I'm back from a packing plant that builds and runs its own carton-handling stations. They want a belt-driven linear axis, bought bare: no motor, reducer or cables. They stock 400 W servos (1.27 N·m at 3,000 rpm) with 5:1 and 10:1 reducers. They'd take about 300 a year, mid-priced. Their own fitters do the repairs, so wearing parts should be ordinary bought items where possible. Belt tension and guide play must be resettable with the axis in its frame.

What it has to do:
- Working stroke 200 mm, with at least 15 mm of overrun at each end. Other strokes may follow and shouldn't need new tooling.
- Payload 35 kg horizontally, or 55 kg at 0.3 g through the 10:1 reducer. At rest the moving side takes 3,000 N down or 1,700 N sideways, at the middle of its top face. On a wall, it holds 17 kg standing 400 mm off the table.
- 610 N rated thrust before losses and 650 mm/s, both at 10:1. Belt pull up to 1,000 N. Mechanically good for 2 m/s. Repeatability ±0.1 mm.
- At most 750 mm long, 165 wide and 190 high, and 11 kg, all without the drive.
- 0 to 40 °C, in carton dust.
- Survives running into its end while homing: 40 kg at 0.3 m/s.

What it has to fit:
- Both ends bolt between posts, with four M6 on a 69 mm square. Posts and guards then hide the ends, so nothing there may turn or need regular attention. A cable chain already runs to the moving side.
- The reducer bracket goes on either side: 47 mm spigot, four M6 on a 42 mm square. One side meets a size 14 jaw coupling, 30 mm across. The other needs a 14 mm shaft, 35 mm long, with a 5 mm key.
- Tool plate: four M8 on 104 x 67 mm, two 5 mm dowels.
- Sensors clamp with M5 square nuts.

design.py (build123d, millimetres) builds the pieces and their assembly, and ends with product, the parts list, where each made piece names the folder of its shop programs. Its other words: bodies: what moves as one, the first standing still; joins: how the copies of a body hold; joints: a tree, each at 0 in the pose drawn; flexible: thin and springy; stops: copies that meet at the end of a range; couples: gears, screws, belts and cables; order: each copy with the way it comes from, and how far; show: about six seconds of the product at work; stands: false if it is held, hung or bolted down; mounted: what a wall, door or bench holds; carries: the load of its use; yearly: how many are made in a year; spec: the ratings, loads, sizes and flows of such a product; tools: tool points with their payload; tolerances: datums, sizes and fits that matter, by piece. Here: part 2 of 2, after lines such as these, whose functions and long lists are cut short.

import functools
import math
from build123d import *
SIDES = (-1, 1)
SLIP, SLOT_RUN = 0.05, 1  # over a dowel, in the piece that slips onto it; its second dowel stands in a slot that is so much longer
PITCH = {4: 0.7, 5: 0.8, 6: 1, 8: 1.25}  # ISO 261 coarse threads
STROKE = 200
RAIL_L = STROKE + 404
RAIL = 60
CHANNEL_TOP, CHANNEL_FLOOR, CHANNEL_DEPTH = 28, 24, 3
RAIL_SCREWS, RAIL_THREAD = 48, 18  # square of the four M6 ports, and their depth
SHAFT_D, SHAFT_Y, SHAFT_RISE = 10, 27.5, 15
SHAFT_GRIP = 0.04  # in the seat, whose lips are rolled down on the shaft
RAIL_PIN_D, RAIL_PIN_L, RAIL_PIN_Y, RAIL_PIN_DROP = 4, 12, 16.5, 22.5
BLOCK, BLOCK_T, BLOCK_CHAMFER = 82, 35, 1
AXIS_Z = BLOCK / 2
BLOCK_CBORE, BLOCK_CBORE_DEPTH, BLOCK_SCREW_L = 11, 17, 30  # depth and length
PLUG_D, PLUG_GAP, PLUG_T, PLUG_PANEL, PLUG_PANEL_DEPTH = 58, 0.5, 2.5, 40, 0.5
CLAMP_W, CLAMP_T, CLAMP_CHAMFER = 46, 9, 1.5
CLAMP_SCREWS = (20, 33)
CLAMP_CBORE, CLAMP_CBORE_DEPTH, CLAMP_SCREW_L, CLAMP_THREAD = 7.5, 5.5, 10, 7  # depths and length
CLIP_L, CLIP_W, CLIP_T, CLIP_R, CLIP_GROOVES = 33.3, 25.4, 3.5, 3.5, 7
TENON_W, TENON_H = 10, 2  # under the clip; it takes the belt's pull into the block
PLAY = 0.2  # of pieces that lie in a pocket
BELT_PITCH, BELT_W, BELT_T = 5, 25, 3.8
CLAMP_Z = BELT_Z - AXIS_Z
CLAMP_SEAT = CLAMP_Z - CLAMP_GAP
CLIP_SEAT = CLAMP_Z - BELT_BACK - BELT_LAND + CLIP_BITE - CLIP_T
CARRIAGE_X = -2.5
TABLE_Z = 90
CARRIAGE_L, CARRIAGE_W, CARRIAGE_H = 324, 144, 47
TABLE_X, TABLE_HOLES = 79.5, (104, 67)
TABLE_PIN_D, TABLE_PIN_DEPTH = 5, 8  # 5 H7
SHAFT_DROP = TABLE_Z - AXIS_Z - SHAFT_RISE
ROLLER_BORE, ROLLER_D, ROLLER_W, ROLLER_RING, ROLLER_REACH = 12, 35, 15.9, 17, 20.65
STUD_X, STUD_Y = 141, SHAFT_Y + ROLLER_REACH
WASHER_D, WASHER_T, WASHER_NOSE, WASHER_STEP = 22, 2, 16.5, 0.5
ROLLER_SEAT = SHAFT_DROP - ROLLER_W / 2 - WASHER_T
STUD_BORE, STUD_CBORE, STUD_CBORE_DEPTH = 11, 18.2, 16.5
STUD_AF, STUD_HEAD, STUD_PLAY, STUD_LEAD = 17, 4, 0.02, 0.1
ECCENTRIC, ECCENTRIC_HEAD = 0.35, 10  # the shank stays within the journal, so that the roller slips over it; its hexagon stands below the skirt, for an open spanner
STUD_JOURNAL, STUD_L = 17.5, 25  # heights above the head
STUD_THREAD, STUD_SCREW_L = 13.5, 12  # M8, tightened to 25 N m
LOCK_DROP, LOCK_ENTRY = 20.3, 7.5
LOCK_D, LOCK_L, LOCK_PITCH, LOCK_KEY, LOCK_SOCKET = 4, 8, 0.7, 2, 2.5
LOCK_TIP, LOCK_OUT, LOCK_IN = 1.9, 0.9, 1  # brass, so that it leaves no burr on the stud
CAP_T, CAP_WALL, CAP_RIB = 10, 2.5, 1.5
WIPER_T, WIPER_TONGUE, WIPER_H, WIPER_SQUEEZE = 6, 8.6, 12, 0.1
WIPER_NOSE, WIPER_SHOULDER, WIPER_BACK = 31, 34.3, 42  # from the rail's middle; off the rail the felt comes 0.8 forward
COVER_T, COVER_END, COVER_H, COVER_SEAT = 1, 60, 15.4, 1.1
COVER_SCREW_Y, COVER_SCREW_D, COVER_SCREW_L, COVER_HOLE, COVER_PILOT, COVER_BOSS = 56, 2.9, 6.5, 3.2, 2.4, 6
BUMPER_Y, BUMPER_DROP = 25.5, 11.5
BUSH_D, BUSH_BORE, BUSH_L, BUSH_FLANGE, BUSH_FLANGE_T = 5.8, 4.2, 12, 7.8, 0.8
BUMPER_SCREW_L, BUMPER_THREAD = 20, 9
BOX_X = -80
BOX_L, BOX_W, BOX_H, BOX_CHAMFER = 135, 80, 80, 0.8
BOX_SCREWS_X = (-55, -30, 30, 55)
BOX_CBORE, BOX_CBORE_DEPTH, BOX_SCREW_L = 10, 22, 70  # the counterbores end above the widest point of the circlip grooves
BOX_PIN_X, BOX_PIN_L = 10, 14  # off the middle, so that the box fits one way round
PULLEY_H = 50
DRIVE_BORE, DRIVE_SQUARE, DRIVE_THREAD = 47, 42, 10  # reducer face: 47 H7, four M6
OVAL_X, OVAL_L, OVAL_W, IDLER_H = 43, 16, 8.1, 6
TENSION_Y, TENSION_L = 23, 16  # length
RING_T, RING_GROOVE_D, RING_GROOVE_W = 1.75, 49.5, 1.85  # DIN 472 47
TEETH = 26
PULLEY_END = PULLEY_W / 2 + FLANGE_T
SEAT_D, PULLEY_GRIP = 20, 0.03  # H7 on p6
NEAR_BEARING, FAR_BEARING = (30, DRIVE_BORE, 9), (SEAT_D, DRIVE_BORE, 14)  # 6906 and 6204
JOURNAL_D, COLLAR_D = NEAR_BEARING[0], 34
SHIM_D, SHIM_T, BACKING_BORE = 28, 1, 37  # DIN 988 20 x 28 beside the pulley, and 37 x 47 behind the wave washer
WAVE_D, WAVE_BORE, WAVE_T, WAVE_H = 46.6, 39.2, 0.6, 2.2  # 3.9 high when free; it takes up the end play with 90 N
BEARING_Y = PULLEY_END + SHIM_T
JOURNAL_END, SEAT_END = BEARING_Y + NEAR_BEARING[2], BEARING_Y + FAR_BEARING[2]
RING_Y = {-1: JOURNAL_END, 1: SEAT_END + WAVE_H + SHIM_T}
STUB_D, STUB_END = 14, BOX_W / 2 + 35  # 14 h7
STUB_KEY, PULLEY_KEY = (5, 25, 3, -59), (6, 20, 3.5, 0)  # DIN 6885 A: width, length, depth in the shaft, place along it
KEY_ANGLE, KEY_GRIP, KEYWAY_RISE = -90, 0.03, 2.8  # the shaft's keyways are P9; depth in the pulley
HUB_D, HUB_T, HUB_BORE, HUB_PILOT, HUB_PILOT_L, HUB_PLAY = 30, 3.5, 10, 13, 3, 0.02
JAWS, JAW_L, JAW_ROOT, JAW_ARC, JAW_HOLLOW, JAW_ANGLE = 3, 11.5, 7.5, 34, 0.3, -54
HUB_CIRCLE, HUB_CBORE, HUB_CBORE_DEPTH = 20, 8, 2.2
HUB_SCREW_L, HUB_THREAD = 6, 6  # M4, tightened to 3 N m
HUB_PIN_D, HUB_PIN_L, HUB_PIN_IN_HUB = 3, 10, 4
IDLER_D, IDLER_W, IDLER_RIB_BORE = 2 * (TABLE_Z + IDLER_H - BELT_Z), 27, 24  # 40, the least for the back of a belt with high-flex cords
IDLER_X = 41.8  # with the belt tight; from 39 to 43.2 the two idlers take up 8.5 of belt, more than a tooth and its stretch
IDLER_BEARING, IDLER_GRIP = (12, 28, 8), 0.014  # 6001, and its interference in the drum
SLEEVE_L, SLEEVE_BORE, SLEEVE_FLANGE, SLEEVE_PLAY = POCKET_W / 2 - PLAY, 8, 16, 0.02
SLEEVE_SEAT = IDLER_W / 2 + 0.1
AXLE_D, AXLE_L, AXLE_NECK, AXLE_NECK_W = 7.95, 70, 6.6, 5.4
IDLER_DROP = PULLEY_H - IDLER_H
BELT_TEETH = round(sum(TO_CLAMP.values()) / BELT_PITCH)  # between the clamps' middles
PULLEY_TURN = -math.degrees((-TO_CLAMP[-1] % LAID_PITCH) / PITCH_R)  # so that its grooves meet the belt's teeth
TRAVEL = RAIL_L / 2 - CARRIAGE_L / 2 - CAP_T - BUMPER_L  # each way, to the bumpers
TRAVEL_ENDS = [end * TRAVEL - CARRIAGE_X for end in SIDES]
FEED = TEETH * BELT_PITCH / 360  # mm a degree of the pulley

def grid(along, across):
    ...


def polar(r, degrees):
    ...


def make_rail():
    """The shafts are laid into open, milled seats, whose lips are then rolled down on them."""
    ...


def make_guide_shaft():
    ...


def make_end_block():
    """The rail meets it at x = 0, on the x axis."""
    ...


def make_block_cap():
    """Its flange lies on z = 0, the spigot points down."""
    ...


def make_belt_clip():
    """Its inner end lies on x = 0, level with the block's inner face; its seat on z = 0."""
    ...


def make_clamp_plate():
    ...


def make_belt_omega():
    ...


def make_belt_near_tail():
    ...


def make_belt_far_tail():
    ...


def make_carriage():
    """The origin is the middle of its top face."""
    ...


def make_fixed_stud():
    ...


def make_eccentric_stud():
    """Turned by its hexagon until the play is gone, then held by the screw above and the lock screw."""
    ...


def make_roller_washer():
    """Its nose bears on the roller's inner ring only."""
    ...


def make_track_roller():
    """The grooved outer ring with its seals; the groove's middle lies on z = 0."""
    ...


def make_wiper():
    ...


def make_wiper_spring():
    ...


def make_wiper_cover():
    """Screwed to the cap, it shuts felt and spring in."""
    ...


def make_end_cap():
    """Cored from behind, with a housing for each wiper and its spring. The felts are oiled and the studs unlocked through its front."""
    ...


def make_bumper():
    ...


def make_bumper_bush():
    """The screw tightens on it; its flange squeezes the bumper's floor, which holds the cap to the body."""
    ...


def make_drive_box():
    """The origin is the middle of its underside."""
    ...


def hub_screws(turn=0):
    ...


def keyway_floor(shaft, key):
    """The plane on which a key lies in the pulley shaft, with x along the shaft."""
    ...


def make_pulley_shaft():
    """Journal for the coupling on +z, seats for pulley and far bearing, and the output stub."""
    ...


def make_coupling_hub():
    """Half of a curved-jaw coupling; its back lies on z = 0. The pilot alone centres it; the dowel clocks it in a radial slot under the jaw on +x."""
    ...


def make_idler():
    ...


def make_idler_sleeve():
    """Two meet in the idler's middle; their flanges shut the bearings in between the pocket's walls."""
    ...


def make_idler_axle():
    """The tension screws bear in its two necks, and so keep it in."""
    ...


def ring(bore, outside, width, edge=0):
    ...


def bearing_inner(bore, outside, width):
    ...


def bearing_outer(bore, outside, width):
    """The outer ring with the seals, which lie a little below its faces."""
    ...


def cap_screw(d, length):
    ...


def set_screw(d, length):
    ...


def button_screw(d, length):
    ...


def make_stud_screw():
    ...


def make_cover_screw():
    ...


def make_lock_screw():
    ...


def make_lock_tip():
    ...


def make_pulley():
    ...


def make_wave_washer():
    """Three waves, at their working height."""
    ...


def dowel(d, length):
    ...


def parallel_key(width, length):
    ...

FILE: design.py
def make_circlip():
    outer, lug, back, eye, gap = RING_GROOVE_D / 2, 6.4, 4.4, 2.5, 7.3  # DIN 472 47, sprung into its groove
    reach, across = outer - lug + eye, gap / 2 + eye
    turn = math.asin(across / reach)
    with BuildPart() as clip:
        with BuildSketch():
            Circle(outer + back)
            with Locations((0, -0.2 * back)):
                Circle(outer - 0.8 * back, mode=Mode.SUBTRACT)
            with Locations(Rot(Z=math.degrees(turn))):
                with Locations((-gap / 4, -outer)):
                    Rectangle(2 * eye + gap / 2, 2 * lug)
            mirror(about=Plane.YZ)
            Circle(outer, mode=Mode.INTERSECT)
            Rectangle(gap, 2 * outer, align=(Align.CENTER, Align.MAX), mode=Mode.SUBTRACT)
            with Locations([(side * across, -reach * math.cos(turn)) for side in SIDES]):
                Circle(eye / 2, mode=Mode.SUBTRACT)
        extrude(amount=RING_T)
    return clip.part


# ---------------------------------------------------------------- places

AT_RAIL = Pos(0, 0, AXIS_Z)
AT_ENDS = [AT_RAIL * Rot(Z=turn) * Pos(RAIL_L / 2, 0, 0) for turn in (180, 0)]
AT_CARRIAGE = Pos(CARRIAGE_X, 0, TABLE_Z)
AT_CAPS = [AT_CARRIAGE * Rot(Z=turn) * Plane.YZ.offset(CARRIAGE_L / 2).location for turn in (180, 0)]
AT_WIPERS = [cap * Pos(0, -SHAFT_DROP, 0) * Rot(Z=turn) for cap in AT_CAPS for turn in (0, 180)]
AT_BUMPERS = [cap * Pos(side * BUMPER_Y, -BUMPER_DROP) for cap in AT_CAPS for side in SIDES]
STUDS = [(end, side) for side in (1, -1) for end in SIDES]  # fixed on +y, eccentric on -y
AT_STUDS = [AT_CARRIAGE * Pos(end * STUD_X, side * STUD_Y) for end, side in STUDS]
AT_ROLLERS = [at * Pos(-ECCENTRIC * (side < 0), 0, -SHAFT_DROP) for at, (end, side) in zip(AT_STUDS, STUDS)]
AT_LOCKS = [at * Pos(end * (STUD_BORE - STUD_PLAY) / 2, 0, -LOCK_DROP) * Rot(Y=90 * end) for at, (end, side) in zip(AT_STUDS, STUDS)]
AT_BOX = AT_CARRIAGE * Pos(BOX_X, 0, 0)
AT_DRIVE = AT_BOX * Pos(0, 0, PULLEY_H) * Rot(X=90)
AT_PULLEY = AT_DRIVE * Rot(Z=PULLEY_TURN)
AT_HUB = AT_PULLEY * Pos(Z=JOURNAL_END) * Rot(Z=JAW_ANGLE)
AT_IDLERS = [AT_DRIVE * Pos(end * IDLER_X, -IDLER_DROP) for end in SIDES]
BOTH_WAYS = [Rot(), Rot(Y=180)]
AT_NEAR, AT_FAR = [AT_DRIVE * way for way in BOTH_WAYS]
AT_IDLER_BEARINGS = [at * way * Pos(Z=IDLER_W / 2 - IDLER_BEARING[2]) for at in AT_IDLERS for way in BOTH_WAYS]

if __name__ == "__main__":
    shaft, block, block_cap, clip, clamp = make_guide_shaft(), make_end_block(), make_block_cap(), make_belt_clip(), make_clamp_plate()
    end_cap, wiper, spring, cover, bumper, bush = make_end_cap(), make_wiper(), make_wiper_spring(), make_wiper_cover(), make_bumper(), make_bumper_bush()
    fixed_stud, eccentric_stud, roller, roller_washer = make_fixed_stud(), make_eccentric_stud(), make_track_roller(), make_roller_washer()
    idler, sleeve, axle, circlip = make_idler(), make_idler_sleeve(), make_idler_axle(), make_circlip()
    roller_ring, stud_screw, lock_screw, lock_tip = ring(ROLLER_BORE, ROLLER_RING, ROLLER_W, 0.3), make_stud_screw(), make_lock_screw(), make_lock_tip()
    idler_inner, idler_outer = bearing_inner(*IDLER_BEARING), bearing_outer(*IDLER_BEARING)
    block_screw, clamp_screw, box_screw = cap_screw(6, BLOCK_SCREW_L), cap_screw(4, CLAMP_SCREW_L), cap_screw(5, BOX_SCREW_L)
    cover_screw, tension_screw, bumper_screw, hub_screw = make_cover_screw(), set_screw(5, TENSION_L), button_screw(4, BUMPER_SCREW_L), button_screw(4, HUB_SCREW_L)
    rail_pin, box_pin = dowel(RAIL_PIN_D, RAIL_PIN_L), dowel(TABLE_PIN_D, BOX_PIN_L)
    assembly = Compound(children=[
        AT_RAIL * make_rail(),  # Rail-1
        *[AT_RAIL * Pos(0, side * SHAFT_Y, SHAFT_RISE) * Rot(Y=90) * shaft for side in (1, -1)],  # Guide shaft
        *[at * Pos(-RAIL_PIN_L / 2, side * RAIL_PIN_Y, -RAIL_PIN_DROP) * Rot(Y=90) * rail_pin for at in AT_ENDS for side in SIDES],  # Rail dowel
        *[at * block for at in AT_ENDS],  # End block
        *[at * Pos(BLOCK_T - BLOCK_CBORE_DEPTH, y, z) * Rot(Y=90) * block_screw for at in AT_ENDS for y, z in grid(RAIL_SCREWS, RAIL_SCREWS)],  # Block screw
        *[at * Pos(BLOCK_T - PLUG_T, 0, 0) * Rot(Y=90) * block_cap for at in AT_ENDS],  # Block cap
        *[at * Pos(Z=CLIP_SEAT) * clip for at in AT_ENDS],  # Belt clip
        *[at * Pos(BLOCK_T / 2, 0, CLAMP_Z) * clamp for at in AT_ENDS],  # Clamp plate
        *[at * Pos(BLOCK_T / 2 + x, y, CLAMP_Z + CLAMP_T - CLAMP_CBORE_DEPTH) * clamp_screw for at in AT_ENDS for x, y in grid(*CLAMP_SCREWS)],  # Clamp screw, thread lock
        AT_DRIVE * make_belt_near_tail(),  # Belt near tail-1
        AT_DRIVE * make_belt_omega(),  # Belt omega-1
        AT_DRIVE * make_belt_far_tail(),  # Belt far tail-1
        AT_CARRIAGE * make_carriage(),  # Carriage-1
        *[at * Pos(Z=-ROLLER_W / 2) * fixed_stud for at in AT_ROLLERS[:2]],  # Fixed stud
        *[at * Pos(Z=-ROLLER_W / 2) * eccentric_stud for at in AT_ROLLERS[2:]],  # Eccentric stud
        *[at * roller for at in AT_ROLLERS],  # Track roller
        *[at * Pos(Z=-ROLLER_W / 2) * roller_ring for at in AT_ROLLERS],  # Roller inner ring
        *[at * Pos(Z=ROLLER_W / 2) * roller_washer for at in AT_ROLLERS],  # Roller washer
        *[at * Pos(Z=-STUD_CBORE_DEPTH) * stud_screw for at in AT_STUDS],  # Stud screw
        *[at * lock_screw for at in AT_LOCKS],  # Stud lock screw, thread lock
        *[at * lock_tip for at in AT_LOCKS],  # Lock screw tip
        *[at * end_cap for at in AT_CAPS],  # End cap
        *[at * Pos(Z=COVER_SEAT + PLAY) * wiper for at in AT_WIPERS],  # Wiper
        *[at * Pos(WIPER_BACK, 0, COVER_SEAT + PLAY + WIPER_T / 2) * Rot(Y=90) * spring for at in AT_WIPERS],  # Wiper spring
        *[at * Pos(Z=COVER_SEAT - COVER_T) * cover for at in AT_WIPERS],  # Wiper cover
        *[at * Pos(COVER_SCREW_Y, 0, COVER_SEAT - COVER_T) * Rot(Y=180) * cover_screw for at in AT_WIPERS],  # Cover screw
        *[at * Pos(Z=CAP_T) * bumper for at in AT_BUMPERS],  # Bumper
        *[at * bush for at in AT_BUMPERS],  # Bumper bush
        *[at * Pos(Z=BUSH_L + BUSH_FLANGE_T) * bumper_screw for at in AT_BUMPERS],  # Bumper screw
        *[AT_BOX * Pos(BOX_PIN_X, side * TABLE_HOLES[1] / 2, -BOX_PIN_L / 2) * box_pin for side in SIDES],  # Box dowel
        AT_BOX * make_drive_box(),  # Drive box-1
        *[AT_BOX * Pos(x, side * TABLE_HOLES[1] / 2, BOX_H - BOX_CBORE_DEPTH) * box_screw for x in BOX_SCREWS_X for side in SIDES],  # Box screw
        AT_PULLEY * make_pulley_shaft(),  # Pulley shaft-1
        AT_PULLEY * keyway_floor(SEAT_D, PULLEY_KEY).location * parallel_key(*PULLEY_KEY[:2]),  # Pulley key-1
        AT_PULLEY * make_pulley(),  # Pulley-1
        AT_FAR * Pos(Z=PULLEY_END) * ring(SEAT_D + 0.1, SHIM_D, SHIM_T),  # Shim ring-1
        AT_NEAR * Pos(Z=BEARING_Y) * bearing_inner(*NEAR_BEARING),  # Near bearing inner-1
        AT_NEAR * Pos(Z=BEARING_Y) * bearing_outer(*NEAR_BEARING),  # Near bearing outer-1
        AT_FAR * Pos(Z=BEARING_Y) * bearing_inner(*FAR_BEARING),  # Far bearing inner-1
        AT_FAR * Pos(Z=BEARING_Y) * bearing_outer(*FAR_BEARING),  # Far bearing outer-1
        AT_FAR * Pos(Z=SEAT_END) * make_wave_washer(),  # Wave washer-1
        AT_FAR * Pos(Z=SEAT_END + WAVE_H) * ring(BACKING_BORE, DRIVE_BORE - PLAY, SHIM_T),  # Backing ring-1
        *[at * Pos(Z=RING_Y[side]) * Rot(Z=180) * circlip for at, side in zip((AT_NEAR, AT_FAR), SIDES)],  # Circlip
        AT_HUB * make_coupling_hub(),  # Coupling hub-1
        AT_HUB * Pos(HUB_CIRCLE / 2, 0, HUB_PIN_IN_HUB - HUB_PIN_L) * dowel(HUB_PIN_D, HUB_PIN_L),  # Hub dowel-1
        *[AT_HUB * Pos(x, y, HUB_T - HUB_CBORE_DEPTH) * hub_screw for x, y in hub_screws()],  # Hub screw, thread lock
        AT_PULLEY * keyway_floor(STUB_D, STUB_KEY).location * parallel_key(*STUB_KEY[:2]),  # Key-1
        *[at * idler for at in AT_IDLERS],  # Idler
        *[at * way * sleeve for at in AT_IDLERS for way in BOTH_WAYS],  # Idler sleeve
        *[at * axle for at in AT_IDLERS],  # Idler axle
        *[at * idler_inner for at in AT_IDLER_BEARINGS],  # Idler bearing inner
        *[at * idler_outer for at in AT_IDLER_BEARINGS],  # Idler bearing outer
        *[AT_BOX * Pos(end * (IDLER_X + AXLE_NECK / 2 + TENSION_L), side * TENSION_Y, IDLER_H) * Rot(Y=90 * end) * tension_screw for end, side in grid(2, 2)],  # Tension screw, thread lock
    ])


def copies(name, *numbers):
    return [f"{name}-{k}" for k in numbers]


def every(name, count):
    return copies(name, *range(1, count + 1))


def made(folder, material, finish, **more):
    return {"folder": folder, "material": material, "finish": finish, **more}


def put(names, way, travel):
    return {"put": names, "from": way, "travel": travel}


def fit(at, size, position=None):
    return {"at": list(at), "size": size, **({"position": position} if position else {})}


def level(at, place):
    return {"at": list(at), "place": place}


def steel(name, grams, material="steel C45", finish="bright steel", **more):
    return {"bought": name, "material": material, "finish": finish, "grams": grams, **more}


def male(d, start, end):
    return [{"male": True, "d": d, "pitch": PITCH[d], "from": [0, 0, start], "to": [0, 0, end]}]


def stud_fits(offset):
    journal, shank = (ROLLER_BORE - STUD_PLAY) / 2, (STUD_BORE - STUD_PLAY) / 2
    return {"general": "ISO 2768-mK", "datums": [[WASHER_NOSE / 2 - 1, 0, 0], [journal, 0, ROLLER_W / 2]],
            "features": [fit((journal, 0, ROLLER_W / 2), "js7"), fit((offset + shank, 0, (STUD_JOURNAL + STUD_L) / 2), "js7")]}


def point(at):
    return list(at.position)


UP, DOWN, NEAR, FAR = [0, 0, 1], [0, 0, -1], [0, -1, 0], [0, 1, 0]
ENDS = {1: [-1, 0, 0], 2: [1, 0, 0]}
KEY_WAY = list((AT_PULLEY * Rot(Z=KEY_ANGLE)).x_axis.direction)
BELT = f"timing belt HTD 5M, 5 mm pitch, 25 wide, urethane with high-flex steel cords for back idlers from 40, open, one length of {(BELT_TEETH + CLIP_GROOVES) * BELT_PITCH}"
ROLLER = "track roller bearing LFR5201-10, 12 x 35 x 15.9, double row, gothic groove for a 10 mm shaft, sealed"
PULLEY = f"timing pulley HTD 5M, {TEETH} teeth, zero-backlash grooves, {BELT_W} mm belt, steel, two flanges, bore {SEAT_D} H7, keyway {PULLEY_KEY[0]}"
PULLEY_BEARING = "ball bearing 6906-2RS, 30 x 47 x 9"
LOCK_SCREW = f"set screw with brass tip M4 x {LOCK_L}, socket 2"
STUD_NAMES = every("Fixed stud", 2) + every("Eccentric stud", 2)

# The bare axis has no electrics: motor, encoder, brake and limit sensors are the buyer's, and so are their cables.
product = {
    "name": "Belt-driven linear axis, size 60, omega drive on the carriage",
    "yearly": 300,
    "pieces": {
        "Rail": made("rail", "aluminium 6063-T6", "silver anodised aluminium", set=True),
        "Guide shaft": made("guide_shaft", "hardened shaft steel", "chrome"),  # the bar comes hardened, ground and chromed
        "End block": made("end_block", "aluminium 6061-T6", "silver anodised aluminium"),
        "Block cap": made("block_cap", "TPE", "black plastic"),
        "Belt clip": made("belt_clip", "steel C45", "blackened steel"),
        "Clamp plate": made("clamp_plate", "aluminium 6061-T6", "silver anodised aluminium"),
        "Carriage": made("carriage", "aluminium 6063-T6", "silver anodised aluminium"),
        "Fixed stud": made("fixed_stud", "alloy steel 42CrMo4", "blackened steel"),
        "Eccentric stud": made("eccentric_stud", "alloy steel 42CrMo4", "blackened steel"),
        "Roller washer": made("roller_washer", "steel C45", "blackened steel"),
        "End cap": made("end_cap", "PA6-GF30", "black plastic"),
        "Wiper": made("wiper", "felt", "grey felt"),  # oiled
        "Wiper spring": made("wiper_spring", "stainless steel 304", "stainless steel"),
        "Wiper cover": made("wiper_cover", "stainless steel 304", "stainless steel"),
        "Bumper": made("bumper", "TPU", "#303030 rubber"),
        "Bumper bush": made("bumper_bush", "free-cutting steel 11SMnPb30", "blackened steel"),
        "Drive box": made("drive_box", "aluminium 6061-T6", "silver anodised aluminium"),
        "Pulley shaft": made("pulley_shaft", "steel C45", "nickel"),
        "Coupling hub": made("coupling_hub", "aluminium 7075-T6", "aluminium"),
        "Idler": made("idler", "aluminium 6061-T6", "aluminium"),
        "Idler sleeve": made("idler_sleeve", "free-cutting steel 11SMnPb30", "blackened steel"),
        "Idler axle": made("idler_axle", "alloy steel 42CrMo4", "blackened steel"),
        # One belt is bought, not three: it is listed in stretches because its omega travels while its tails stand
        **{name: {"bought": BELT, "material": "TPU", "finish": "#3c3c3c rubber", "grams": grams, "flexible": True} for name, grams in (("Belt near tail", 25), ("Belt omega", 22), ("Belt far tail", 43))},
        "Track roller": {"bought": ROLLER, "material": "bearing steel 100Cr6", "finish": "steel", "grams": 64},
        "Roller inner ring": {"bought": ROLLER, "material": "bearing steel 100Cr6", "finish": "steel", "grams": 14},
        "Pulley": steel(PULLEY, 185, finish="blackened steel"),
        "Near bearing inner": steel(PULLEY_BEARING, 16, "bearing steel 100Cr6", "steel"),
        "Near bearing outer": steel(PULLEY_BEARING, 33, "bearing steel 100Cr6", "steel"),
        "Far bearing inner": {"bought": "BEARING 6204"},
        "Far bearing outer": {"bought": "BEARING 6204"},
        "Shim ring": steel("shim ring 20 x 28 x 1, steel, DIN 988", 2.4, "steel strip, cold rolled"),
        "Backing ring": steel("shim ring 37 x 47 x 1, steel, DIN 988", 5.1, "steel strip, cold rolled"),
        "Wave washer": steel("wave spring washer for bearing 6204, 46.6 x 39.2 x 0.6, 90 N", 2.3, "spring steel", flexible=True),
        "Idler bearing inner": {"bought": "BEARING 6001"},
        "Idler bearing outer": {"bought": "BEARING 6001"},
        "Circlip": {"bought": "bore circlip DIN 472 47 x 1.75, groove 49.5 x 1.85", "material": "spring steel", "finish": "blackened spring steel", "grams": 6.5, "flexible": True},
        "Key": steel("parallel key DIN6885 A 5 x 5 x 25, steel C45", 4.7),
        "Pulley key": steel("parallel key DIN6885 A 6 x 6 x 20, steel C45", 5.3),
        "Rail dowel": {"bought": f"ISO2338 {RAIL_PIN_D}x{RAIL_PIN_L}"},
        "Box dowel": {"bought": f"ISO2338 {TABLE_PIN_D}x{BOX_PIN_L}"},
        "Hub dowel": {"bought": f"ISO2338 {HUB_PIN_D}x{HUB_PIN_L}"},
        "Block screw": {"bought": f"ISO4762 M6x{BLOCK_SCREW_L}", "finish": "zinc steel"},
        "Clamp screw, thread lock": {"bought": f"ISO4762 M4x{CLAMP_SCREW_L}", "finish": "zinc steel"},
        "Box screw": {"bought": f"ISO4762 M5x{BOX_SCREW_L}", "finish": "zinc steel"},
        "Bumper screw": {"bought": f"ISO7380 M4x{BUMPER_SCREW_L}", "finish": "blackened steel"},
        "Hub screw, thread lock": {"bought": f"ISO7380 M4x{HUB_SCREW_L}", "finish": "zinc steel"},
        "Tension screw, thread lock": {"bought": f"ISO4026 M5x{TENSION_L}"},
        "Stud lock screw, thread lock": steel(LOCK_SCREW, 0.46, "steel, 45H", "blackened steel", threads=male(LOCK_D, LOCK_OUT, LOCK_L)),
        "Lock screw tip": {"bought": LOCK_SCREW, "material": "brass", "finish": "brass", "grams": 0.046},
        "Stud screw": steel(f"flanged button head screw ISO 7380-2 M8 x {STUD_SCREW_L}, 10.9", 9, "bolt steel 23MnB4", "blackened steel", threads=male(8, 0, -STUD_SCREW_L)),
        "Cover screw": {"bought": f"TAPPING {COVER_SCREW_D}x{COVER_SCREW_L}", "finish": "zinc steel"},
    },
    "bodies": {
        "frame": ["Rail-1"],
        "carriage": ["Carriage-1", "Drive box-1", "Belt omega-1", "Near bearing outer-1", "Far bearing outer-1", "Wave washer-1", "Backing ring-1", *STUD_NAMES, *every("Box screw", 8),
                     *[c for name in ("End cap", "Box dowel", "Circlip", "Idler axle") for c in every(name, 2)],
                     *[c for name in ("Roller inner ring", "Roller washer", "Stud screw", "Stud lock screw, thread lock", "Lock screw tip", "Wiper", "Wiper spring", "Wiper cover", "Cover screw",
                                      "Bumper", "Bumper bush", "Bumper screw", "Idler bearing inner", "Idler sleeve", "Tension screw, thread lock") for c in every(name, 4)]],
        "pulley": ["Pulley shaft-1", "Pulley-1", "Pulley key-1", "Shim ring-1", "Near bearing inner-1", "Far bearing inner-1",
                   "Coupling hub-1", "Hub dowel-1", "Key-1", *every("Hub screw, thread lock", 3)],
        **{f"idler {k}": [f"Idler-{k}", *copies("Idler bearing outer", 2 * k - 1, 2 * k)] for k in (1, 2)},
        **{f"roller {k}": [f"Track roller-{k}"] for k in (1, 2, 3, 4)},
    },
    "joins": [
        *[[c, "Rail-1", "crimp"] for c in every("Guide shaft", 2)],
        *[[f"Block cap-{k}", f"End block-{k}", "snap"] for k in (1, 2)],
        # Dowels are m6 in H7, keys h9 in P9, and the bearings sit on k5.
        *[[c, "Rail-1", "press"] for c in every("Rail dowel", 4)],
        *[[c, "Carriage-1", "press"] for c in every("Box dowel", 2)],
        *[[c, "Pulley shaft-1", "press"] for c in ("Pulley-1", "Pulley key-1", "Key-1", "Hub dowel-1", "Near bearing inner-1", "Far bearing inner-1")],
        *[[f"Idler bearing outer-{k}", f"Idler-{(k + 1) // 2}", "press"] for k in (1, 2, 3, 4)],
    ],
    "joints": [
        {"name": "travel", "type": "slide", "on": "frame", "moves": "carriage", "at": [CARRIAGE_X, 0, AXIS_Z + SHAFT_RISE], "axis": [1, 0, 0], "range": TRAVEL_ENDS},
        # The pulley has no stop of its own: its range is the stroke from bumper to bumper.
        {"name": "pulley", "type": "hinge", "on": "carriage", "moves": "pulley", "at": point(AT_DRIVE), "axis": NEAR, "range": [end / FEED for end in TRAVEL_ENDS]},
        *[{"name": f"idler {k}", "type": "hinge", "on": "carriage", "moves": f"idler {k}", "at": point(at), "axis": FAR} for k, at in enumerate(AT_IDLERS, 1)],
        *[{"name": f"roller {k}", "type": "hinge", "on": "carriage", "moves": f"roller {k}", "at": point(at), "axis": UP} for k, at in enumerate(AT_ROLLERS, 1)],
    ],
    # The bumpers take an overrun at homing speed (40 kg at 0.3 m/s, 1.8 J); at working speed the buyer's limit sensors stop the axis.
    "stops": [
        {"joint": "travel", "at": TRAVEL_ENDS[0], "between": ["Bumper-1", "End block-1"]},
        {"joint": "travel", "at": TRAVEL_ENDS[1], "between": ["Bumper-3", "End block-2"]},
    ],
    "couples": [
        {"follows": "travel", "drive": "pulley", "ratio": FEED, "between": ["Belt omega-1", "Pulley-1"]},
        *[{"follows": f"idler {k}", "drive": "pulley", "between": [f"Idler-{k}", "Pulley-1"], "belt": "Belt omega-1", "crossed": True} for k in (1, 2)],
        *[{"follows": f"roller {k}", "drive": "travel", "friction": True, "between": [f"Track roller-{k}", f"Guide shaft-{(k + 1) // 2}"]} for k in (1, 2, 3, 4)],
    ],
    "order": [
        {"put": ["Rail-1"]},
        put(["Guide shaft-1"], FAR, 15),
        put(["Guide shaft-2"], NEAR, 15),
        *[{"group": f"roller {k}", "steps": [
            {"put": [name]},
            put([f"Track roller-{k}", f"Roller inner ring-{k}"], UP, 30),
            put([f"Roller washer-{k}"], UP, 15)]} for k, name in enumerate(STUD_NAMES, 1)],
        *[{"group": f"idler {k}", "steps": [
            {"put": [f"Idler-{k}"]},
            *[step for n, way in ((2 * k - 1, NEAR), (2 * k, FAR)) for step in (
                put([f"Idler bearing inner-{n}", f"Idler bearing outer-{n}"], way, 15),
                put([f"Idler sleeve-{n}"], way, 20))]]} for k in (1, 2)],
        {"group": "pulley", "steps": [
            {"put": ["Pulley shaft-1"]},
            put(["Pulley key-1"], KEY_WAY, 15),
            put(["Pulley-1"], FAR, 95),
            put(["Shim ring-1"], FAR, 65),
            put(["Far bearing inner-1", "Far bearing outer-1"], FAR, 65),
            put(["Near bearing inner-1", "Near bearing outer-1"], NEAR, 15),
            put(["Hub dowel-1"], NEAR, 15),
            put(["Coupling hub-1"], NEAR, 15),
            put(every("Hub screw, thread lock", 3), NEAR, 30),
            put(["Key-1"], KEY_WAY, 15)]},
        {"group": "carriage", "steps": [
            {"put": ["Carriage-1"]},
            *[step for k in (1, 2, 3, 4) for step in (put([f"@roller {k}"], DOWN, 40), put([f"Stud screw-{k}"], UP, 30))],
            put(every("Box dowel", 2), UP, 15),
            put(["Drive box-1"], UP, 15),
            put(every("Box screw", 8), UP, 100),
            # Upside down and off the rail, window and belt tunnel lie open. The doubled belt is pushed in between the idlers until its loop lies
            # under the roof, round the cross bore; the tails are laid in the tunnel, and the pulley goes in through the loop.
            *[put([f"@idler {k}"], DOWN, 70) for k in (1, 2)],
            put(every("Idler axle", 2), NEAR, 80),
            *[put(copies("Tension screw, thread lock", 2 * k - 1, 2 * k), way, 30) for k, way in ENDS.items()],
            put(["Belt near tail-1", "Belt omega-1", "Belt far tail-1"], DOWN, 125),
            put(["Circlip-1"], NEAR, 20),
            put(["@pulley"], FAR, 85),
            put(["Wave washer-1"], FAR, 50),
            put(["Backing ring-1"], FAR, 50),
            put(["Circlip-2"], FAR, 50)]},
        # It slides on with the eccentrics backed off; they are set on the rail, before the lock screws go in
        put(["@carriage"], ENDS[1], 650),
        *[step for k, way in ENDS.items() for pair in [(2 * k - 1, 2 * k)] for step in (
            *[put([f"Stud lock screw, thread lock-{n}", f"Lock screw tip-{n}"], way, 25) for n in (k, k + 2)],
            {"group": f"cap {k}", "steps": [
                {"put": [f"End cap-{k}"]},
                put(copies("Wiper", *pair), ENDS[3 - k], 15),
                put(copies("Wiper spring", *pair), ENDS[3 - k], 15),
                put(copies("Wiper cover", *pair), ENDS[3 - k], 10),
                put(copies("Cover screw", *pair), ENDS[3 - k], 15)]},
            put([f"@cap {k}"], way, 185),
            put(copies("Bumper", *pair), way, 15),
            put(copies("Bumper bush", *pair), way, 25),
            put(copies("Bumper screw", *pair), way, 30),
            put(copies("Rail dowel", *pair), way, 15),
            put([f"End block-{k}"], way, 40),
            put(copies("Block screw", *range(4 * k - 3, 4 * k + 1)), way, 50),
            put([f"Block cap-{k}"], way, 20),
            put([f"Belt clip-{k}"], UP, 20))],  # under the tail, which is held up meanwhile
        put(every("Clamp plate", 2), UP, 15),
        put(every("Clamp screw, thread lock", 8), UP, 20),
    ],
    "show": [
        {"move": {"pulley": 170}, "seconds": 1},
        {"move": {"pulley": -270}, "seconds": 2},
        {"move": {"pulley": 170}, "seconds": 2},
        {"move": {"pulley": 0}, "seconds": 1},
    ],
    "tools": [{"on": "Carriage-1", "at": [CARRIAGE_X + TABLE_X, 0, TABLE_Z], "payload_kg": 35}],
    "carries": [{"on": ["Carriage-1"], "newtons": 550}],  # 55 kg, with the 10:1 reducer
    "stands": False,
    "mounted": every("End block", 2),
    "tolerances": {
        "Rail": {"general": "ISO 2768-mK", "datums": [[RAIL_L / 2, 0, -RAIL / 2 + 2 * CHANNEL_DEPTH], [0, RAIL_SCREWS / 2, -RAIL / 2]],
                 "features": [*[fit((end * (RAIL_L / 2 - 3), side * RAIL_PIN_Y, -RAIL_PIN_DROP), "H7", 0.06) for end, side in grid(2, 2)],
                              *[fit((0, side * (SHAFT_Y - (SHAFT_D - SHAFT_GRIP) / 2), SHAFT_RISE), [0, 0.06], 0.06) for side in SIDES]]},

        "End block": {"general": "ISO 2768-mK", "datums": [[0, 0, -RAIL / 2], [BLOCK_T / 2, 0, -BLOCK / 2]],
                      "features": [fit((3, -RAIL_PIN_Y, -RAIL_PIN_DROP), "H7", 0.04), level((3, RAIL_PIN_Y, (RAIL_PIN_D + SLIP) / 2 - RAIL_PIN_DROP), 0.02),
                                   level((3, RAIL_PIN_Y, -(RAIL_PIN_D + SLIP) / 2 - RAIL_PIN_DROP), 0.02),
                                   level((CLIP_L / 4, 0, CLIP_SEAT), 0.05), level((BLOCK_T / 2, CLAMP_W / 2 - 2, CLAMP_SEAT), 0.05)]},
        "Belt clip": {"general": "ISO 2768-fK", "datums": [[CLIP_L / 4, 0, 0], [(BLOCK_T - TENON_W) / 2, 0, -TENON_H / 2]],
                      "features": [level((BELT_PITCH, 0, CLIP_T), 0.05)]},
        "Carriage": {"general": "ISO 2768-mK", "datums": [[TABLE_X, 0, 0], *[[BOX_X + BOX_PIN_X, side * TABLE_HOLES[1] / 2, -3] for side in SIDES]],
                     "features": [*[fit((x, side * TABLE_HOLES[1] / 2, -3), "H7", 0.04) for x in (BOX_X + BOX_PIN_X, TABLE_X) for side in SIDES],
                                  *[fit((end * STUD_X, side * STUD_Y, 1 - ROLLER_SEAT), "H7", 0.05) for end, side in STUDS]]},
        "Fixed stud": stud_fits(0),
        "Eccentric stud": stud_fits(ECCENTRIC),
        "Drive box": {"general": "ISO 2768-mK", "datums": [[0, TENSION_Y, 0], [BOX_PIN_X, -TABLE_HOLES[1] / 2, 3]],
                      "features": [fit((BOX_PIN_X, -TABLE_HOLES[1] / 2, 3), "H7", 0.04),
                                   *[level((BOX_PIN_X + side * (TABLE_PIN_D + SLIP) / 2, TABLE_HOLES[1] / 2, 3), 0.02) for side in SIDES],
                                   *[{**fit((0, side * (BEARING_Y + 4), PULLEY_H + DRIVE_BORE / 2), "H7", 0.05), "ra": 1.6} for side in SIDES],
                                   *[level((0, side * (RING_Y[side] + RING_T), PULLEY_H + (DRIVE_BORE + RING_GROOVE_D) / 4), 0.1) for side in SIDES]]},
        "Pulley shaft": {"general": "ISO 2768-mK", "datums": [[COLLAR_D / 2 - 1, 0, PULLEY_END], [JOURNAL_D / 2, 0, BEARING_Y + 4]],
                         "features": [{**fit((JOURNAL_D / 2, 0, BEARING_Y + 4), [0, 0.011]), "ra": 0.4},
                                      {**fit((SEAT_D / 2, 0, -BEARING_Y - 4), [0, 0.011]), "ra": 0.4},
                                      fit(((SEAT_D + PULLEY_GRIP) / 2, 0, 0), "js6"), fit((0, STUB_D / 2, STUB_KEY[3]), "h7", 0.03),
                                      fit((HUB_PILOT / 2, 0, JOURNAL_END - 2), "H7", 0.03), fit((*polar(HUB_CIRCLE / 2, JAW_ANGLE), JOURNAL_END - 3), "H7", 0.05),
                                      level((COLLAR_D / 2 - 1, 0, BEARING_Y), 0.05),
                                      *[fit((0, 1.5 - d / 2, key[3] + (key[1] + PLAY) / 2), "JS9") for d, key in ((STUB_D, STUB_KEY), (SEAT_D, PULLEY_KEY))]]},
        "Coupling hub": {"general": "ISO 2768-mK", "datums": [[-HUB_D / 2 + 0.5, 0, 0], [(HUB_PILOT - HUB_PLAY) / 2, 0, -HUB_PILOT_L / 2]],
                         "features": [fit(((HUB_PILOT - HUB_PLAY) / 2, 0, -HUB_PILOT_L / 2), "js7"),
                                      fit(((HUB_CIRCLE + HUB_PIN_D + HUB_PLAY + SLOT_RUN) / 2, 0, 2), "H9")]},  # the slot's width
        "Idler sleeve": {"general": "ISO 2768-mK", "datums": [[SLEEVE_FLANGE / 2 - 1, 0, SLEEVE_SEAT], [(IDLER_BEARING[0] - SLEEVE_PLAY) / 2, 0, SLEEVE_L / 2]],
                         "features": [fit(((IDLER_BEARING[0] - SLEEVE_PLAY) / 2, 0, SLEEVE_L / 2), "js7"), fit((SLEEVE_BORE / 2, 0, SLEEVE_L / 2), "H7"),
                                      level((SLEEVE_FLANGE / 2 - 1, 0, SLEEVE_L), 0.05)]},
        "Idler axle": {"general": "ISO 2768-mK", "datums": [[AXLE_D / 2, 0, 0]], "features": [fit((AXLE_D / 2, 0, 0), "h7")]},
        "Idler": {"general": "ISO 2768-mK", "datums": [[IDLER_D / 2 - 2, 0, IDLER_W / 2], [IDLER_D / 2, 0, 0]],
                  "features": [{"at": [(IDLER_BEARING[1] - IDLER_GRIP) / 2, 0, side * (IDLER_W - IDLER_BEARING[2]) / 2], "size": "JS7"} for side in SIDES]},
    },
    "spec": {
        "size": [RAIL_L + 2 * BLOCK_T, CARRIAGE_W / 2 + STUB_END, TABLE_Z + BOX_H],
        "grams": 7800 + 5 * STROKE,  # without motor and reducer
        "celsius": [0, 40],
        # Top speed and rated thrust are two ratings that don't go together. A 400 W servo gives 650 mm/s and 610 N before losses (550 N after them) at 10:1,
        # or 1,300 mm/s and half of that force at 5:1. Its amplifier is set to 20 N m at the pulley, which is the belt's 1,000 N.
        "rpm": 920,  # the pulley at 2 m/s, the limit of belt and guide
        "work": [{"drive": "pulley", "by": "motor", "out": "travel", "travel": 2 * TRAVEL, "newtons": 610, "rated": 12700}],  # at 10:1, before losses
        "loads": [{"joint": "pulley", "newton_metres": 12.7},
                  {"on": "Carriage-1", "newtons": 3000, "way": DOWN, "at": [CARRIAGE_X, 0, TABLE_Z]},
                  {"on": "Carriage-1", "newtons": 1700, "way": FAR, "at": [CARRIAGE_X, 0, TABLE_Z]},
                  {"on": "Carriage-1", "newtons": 170, "way": FAR, "at": [CARRIAGE_X + TABLE_X, 0, TABLE_Z + 400]}],  # 17 kg with 400 of overhang, wall mounted
    },
}
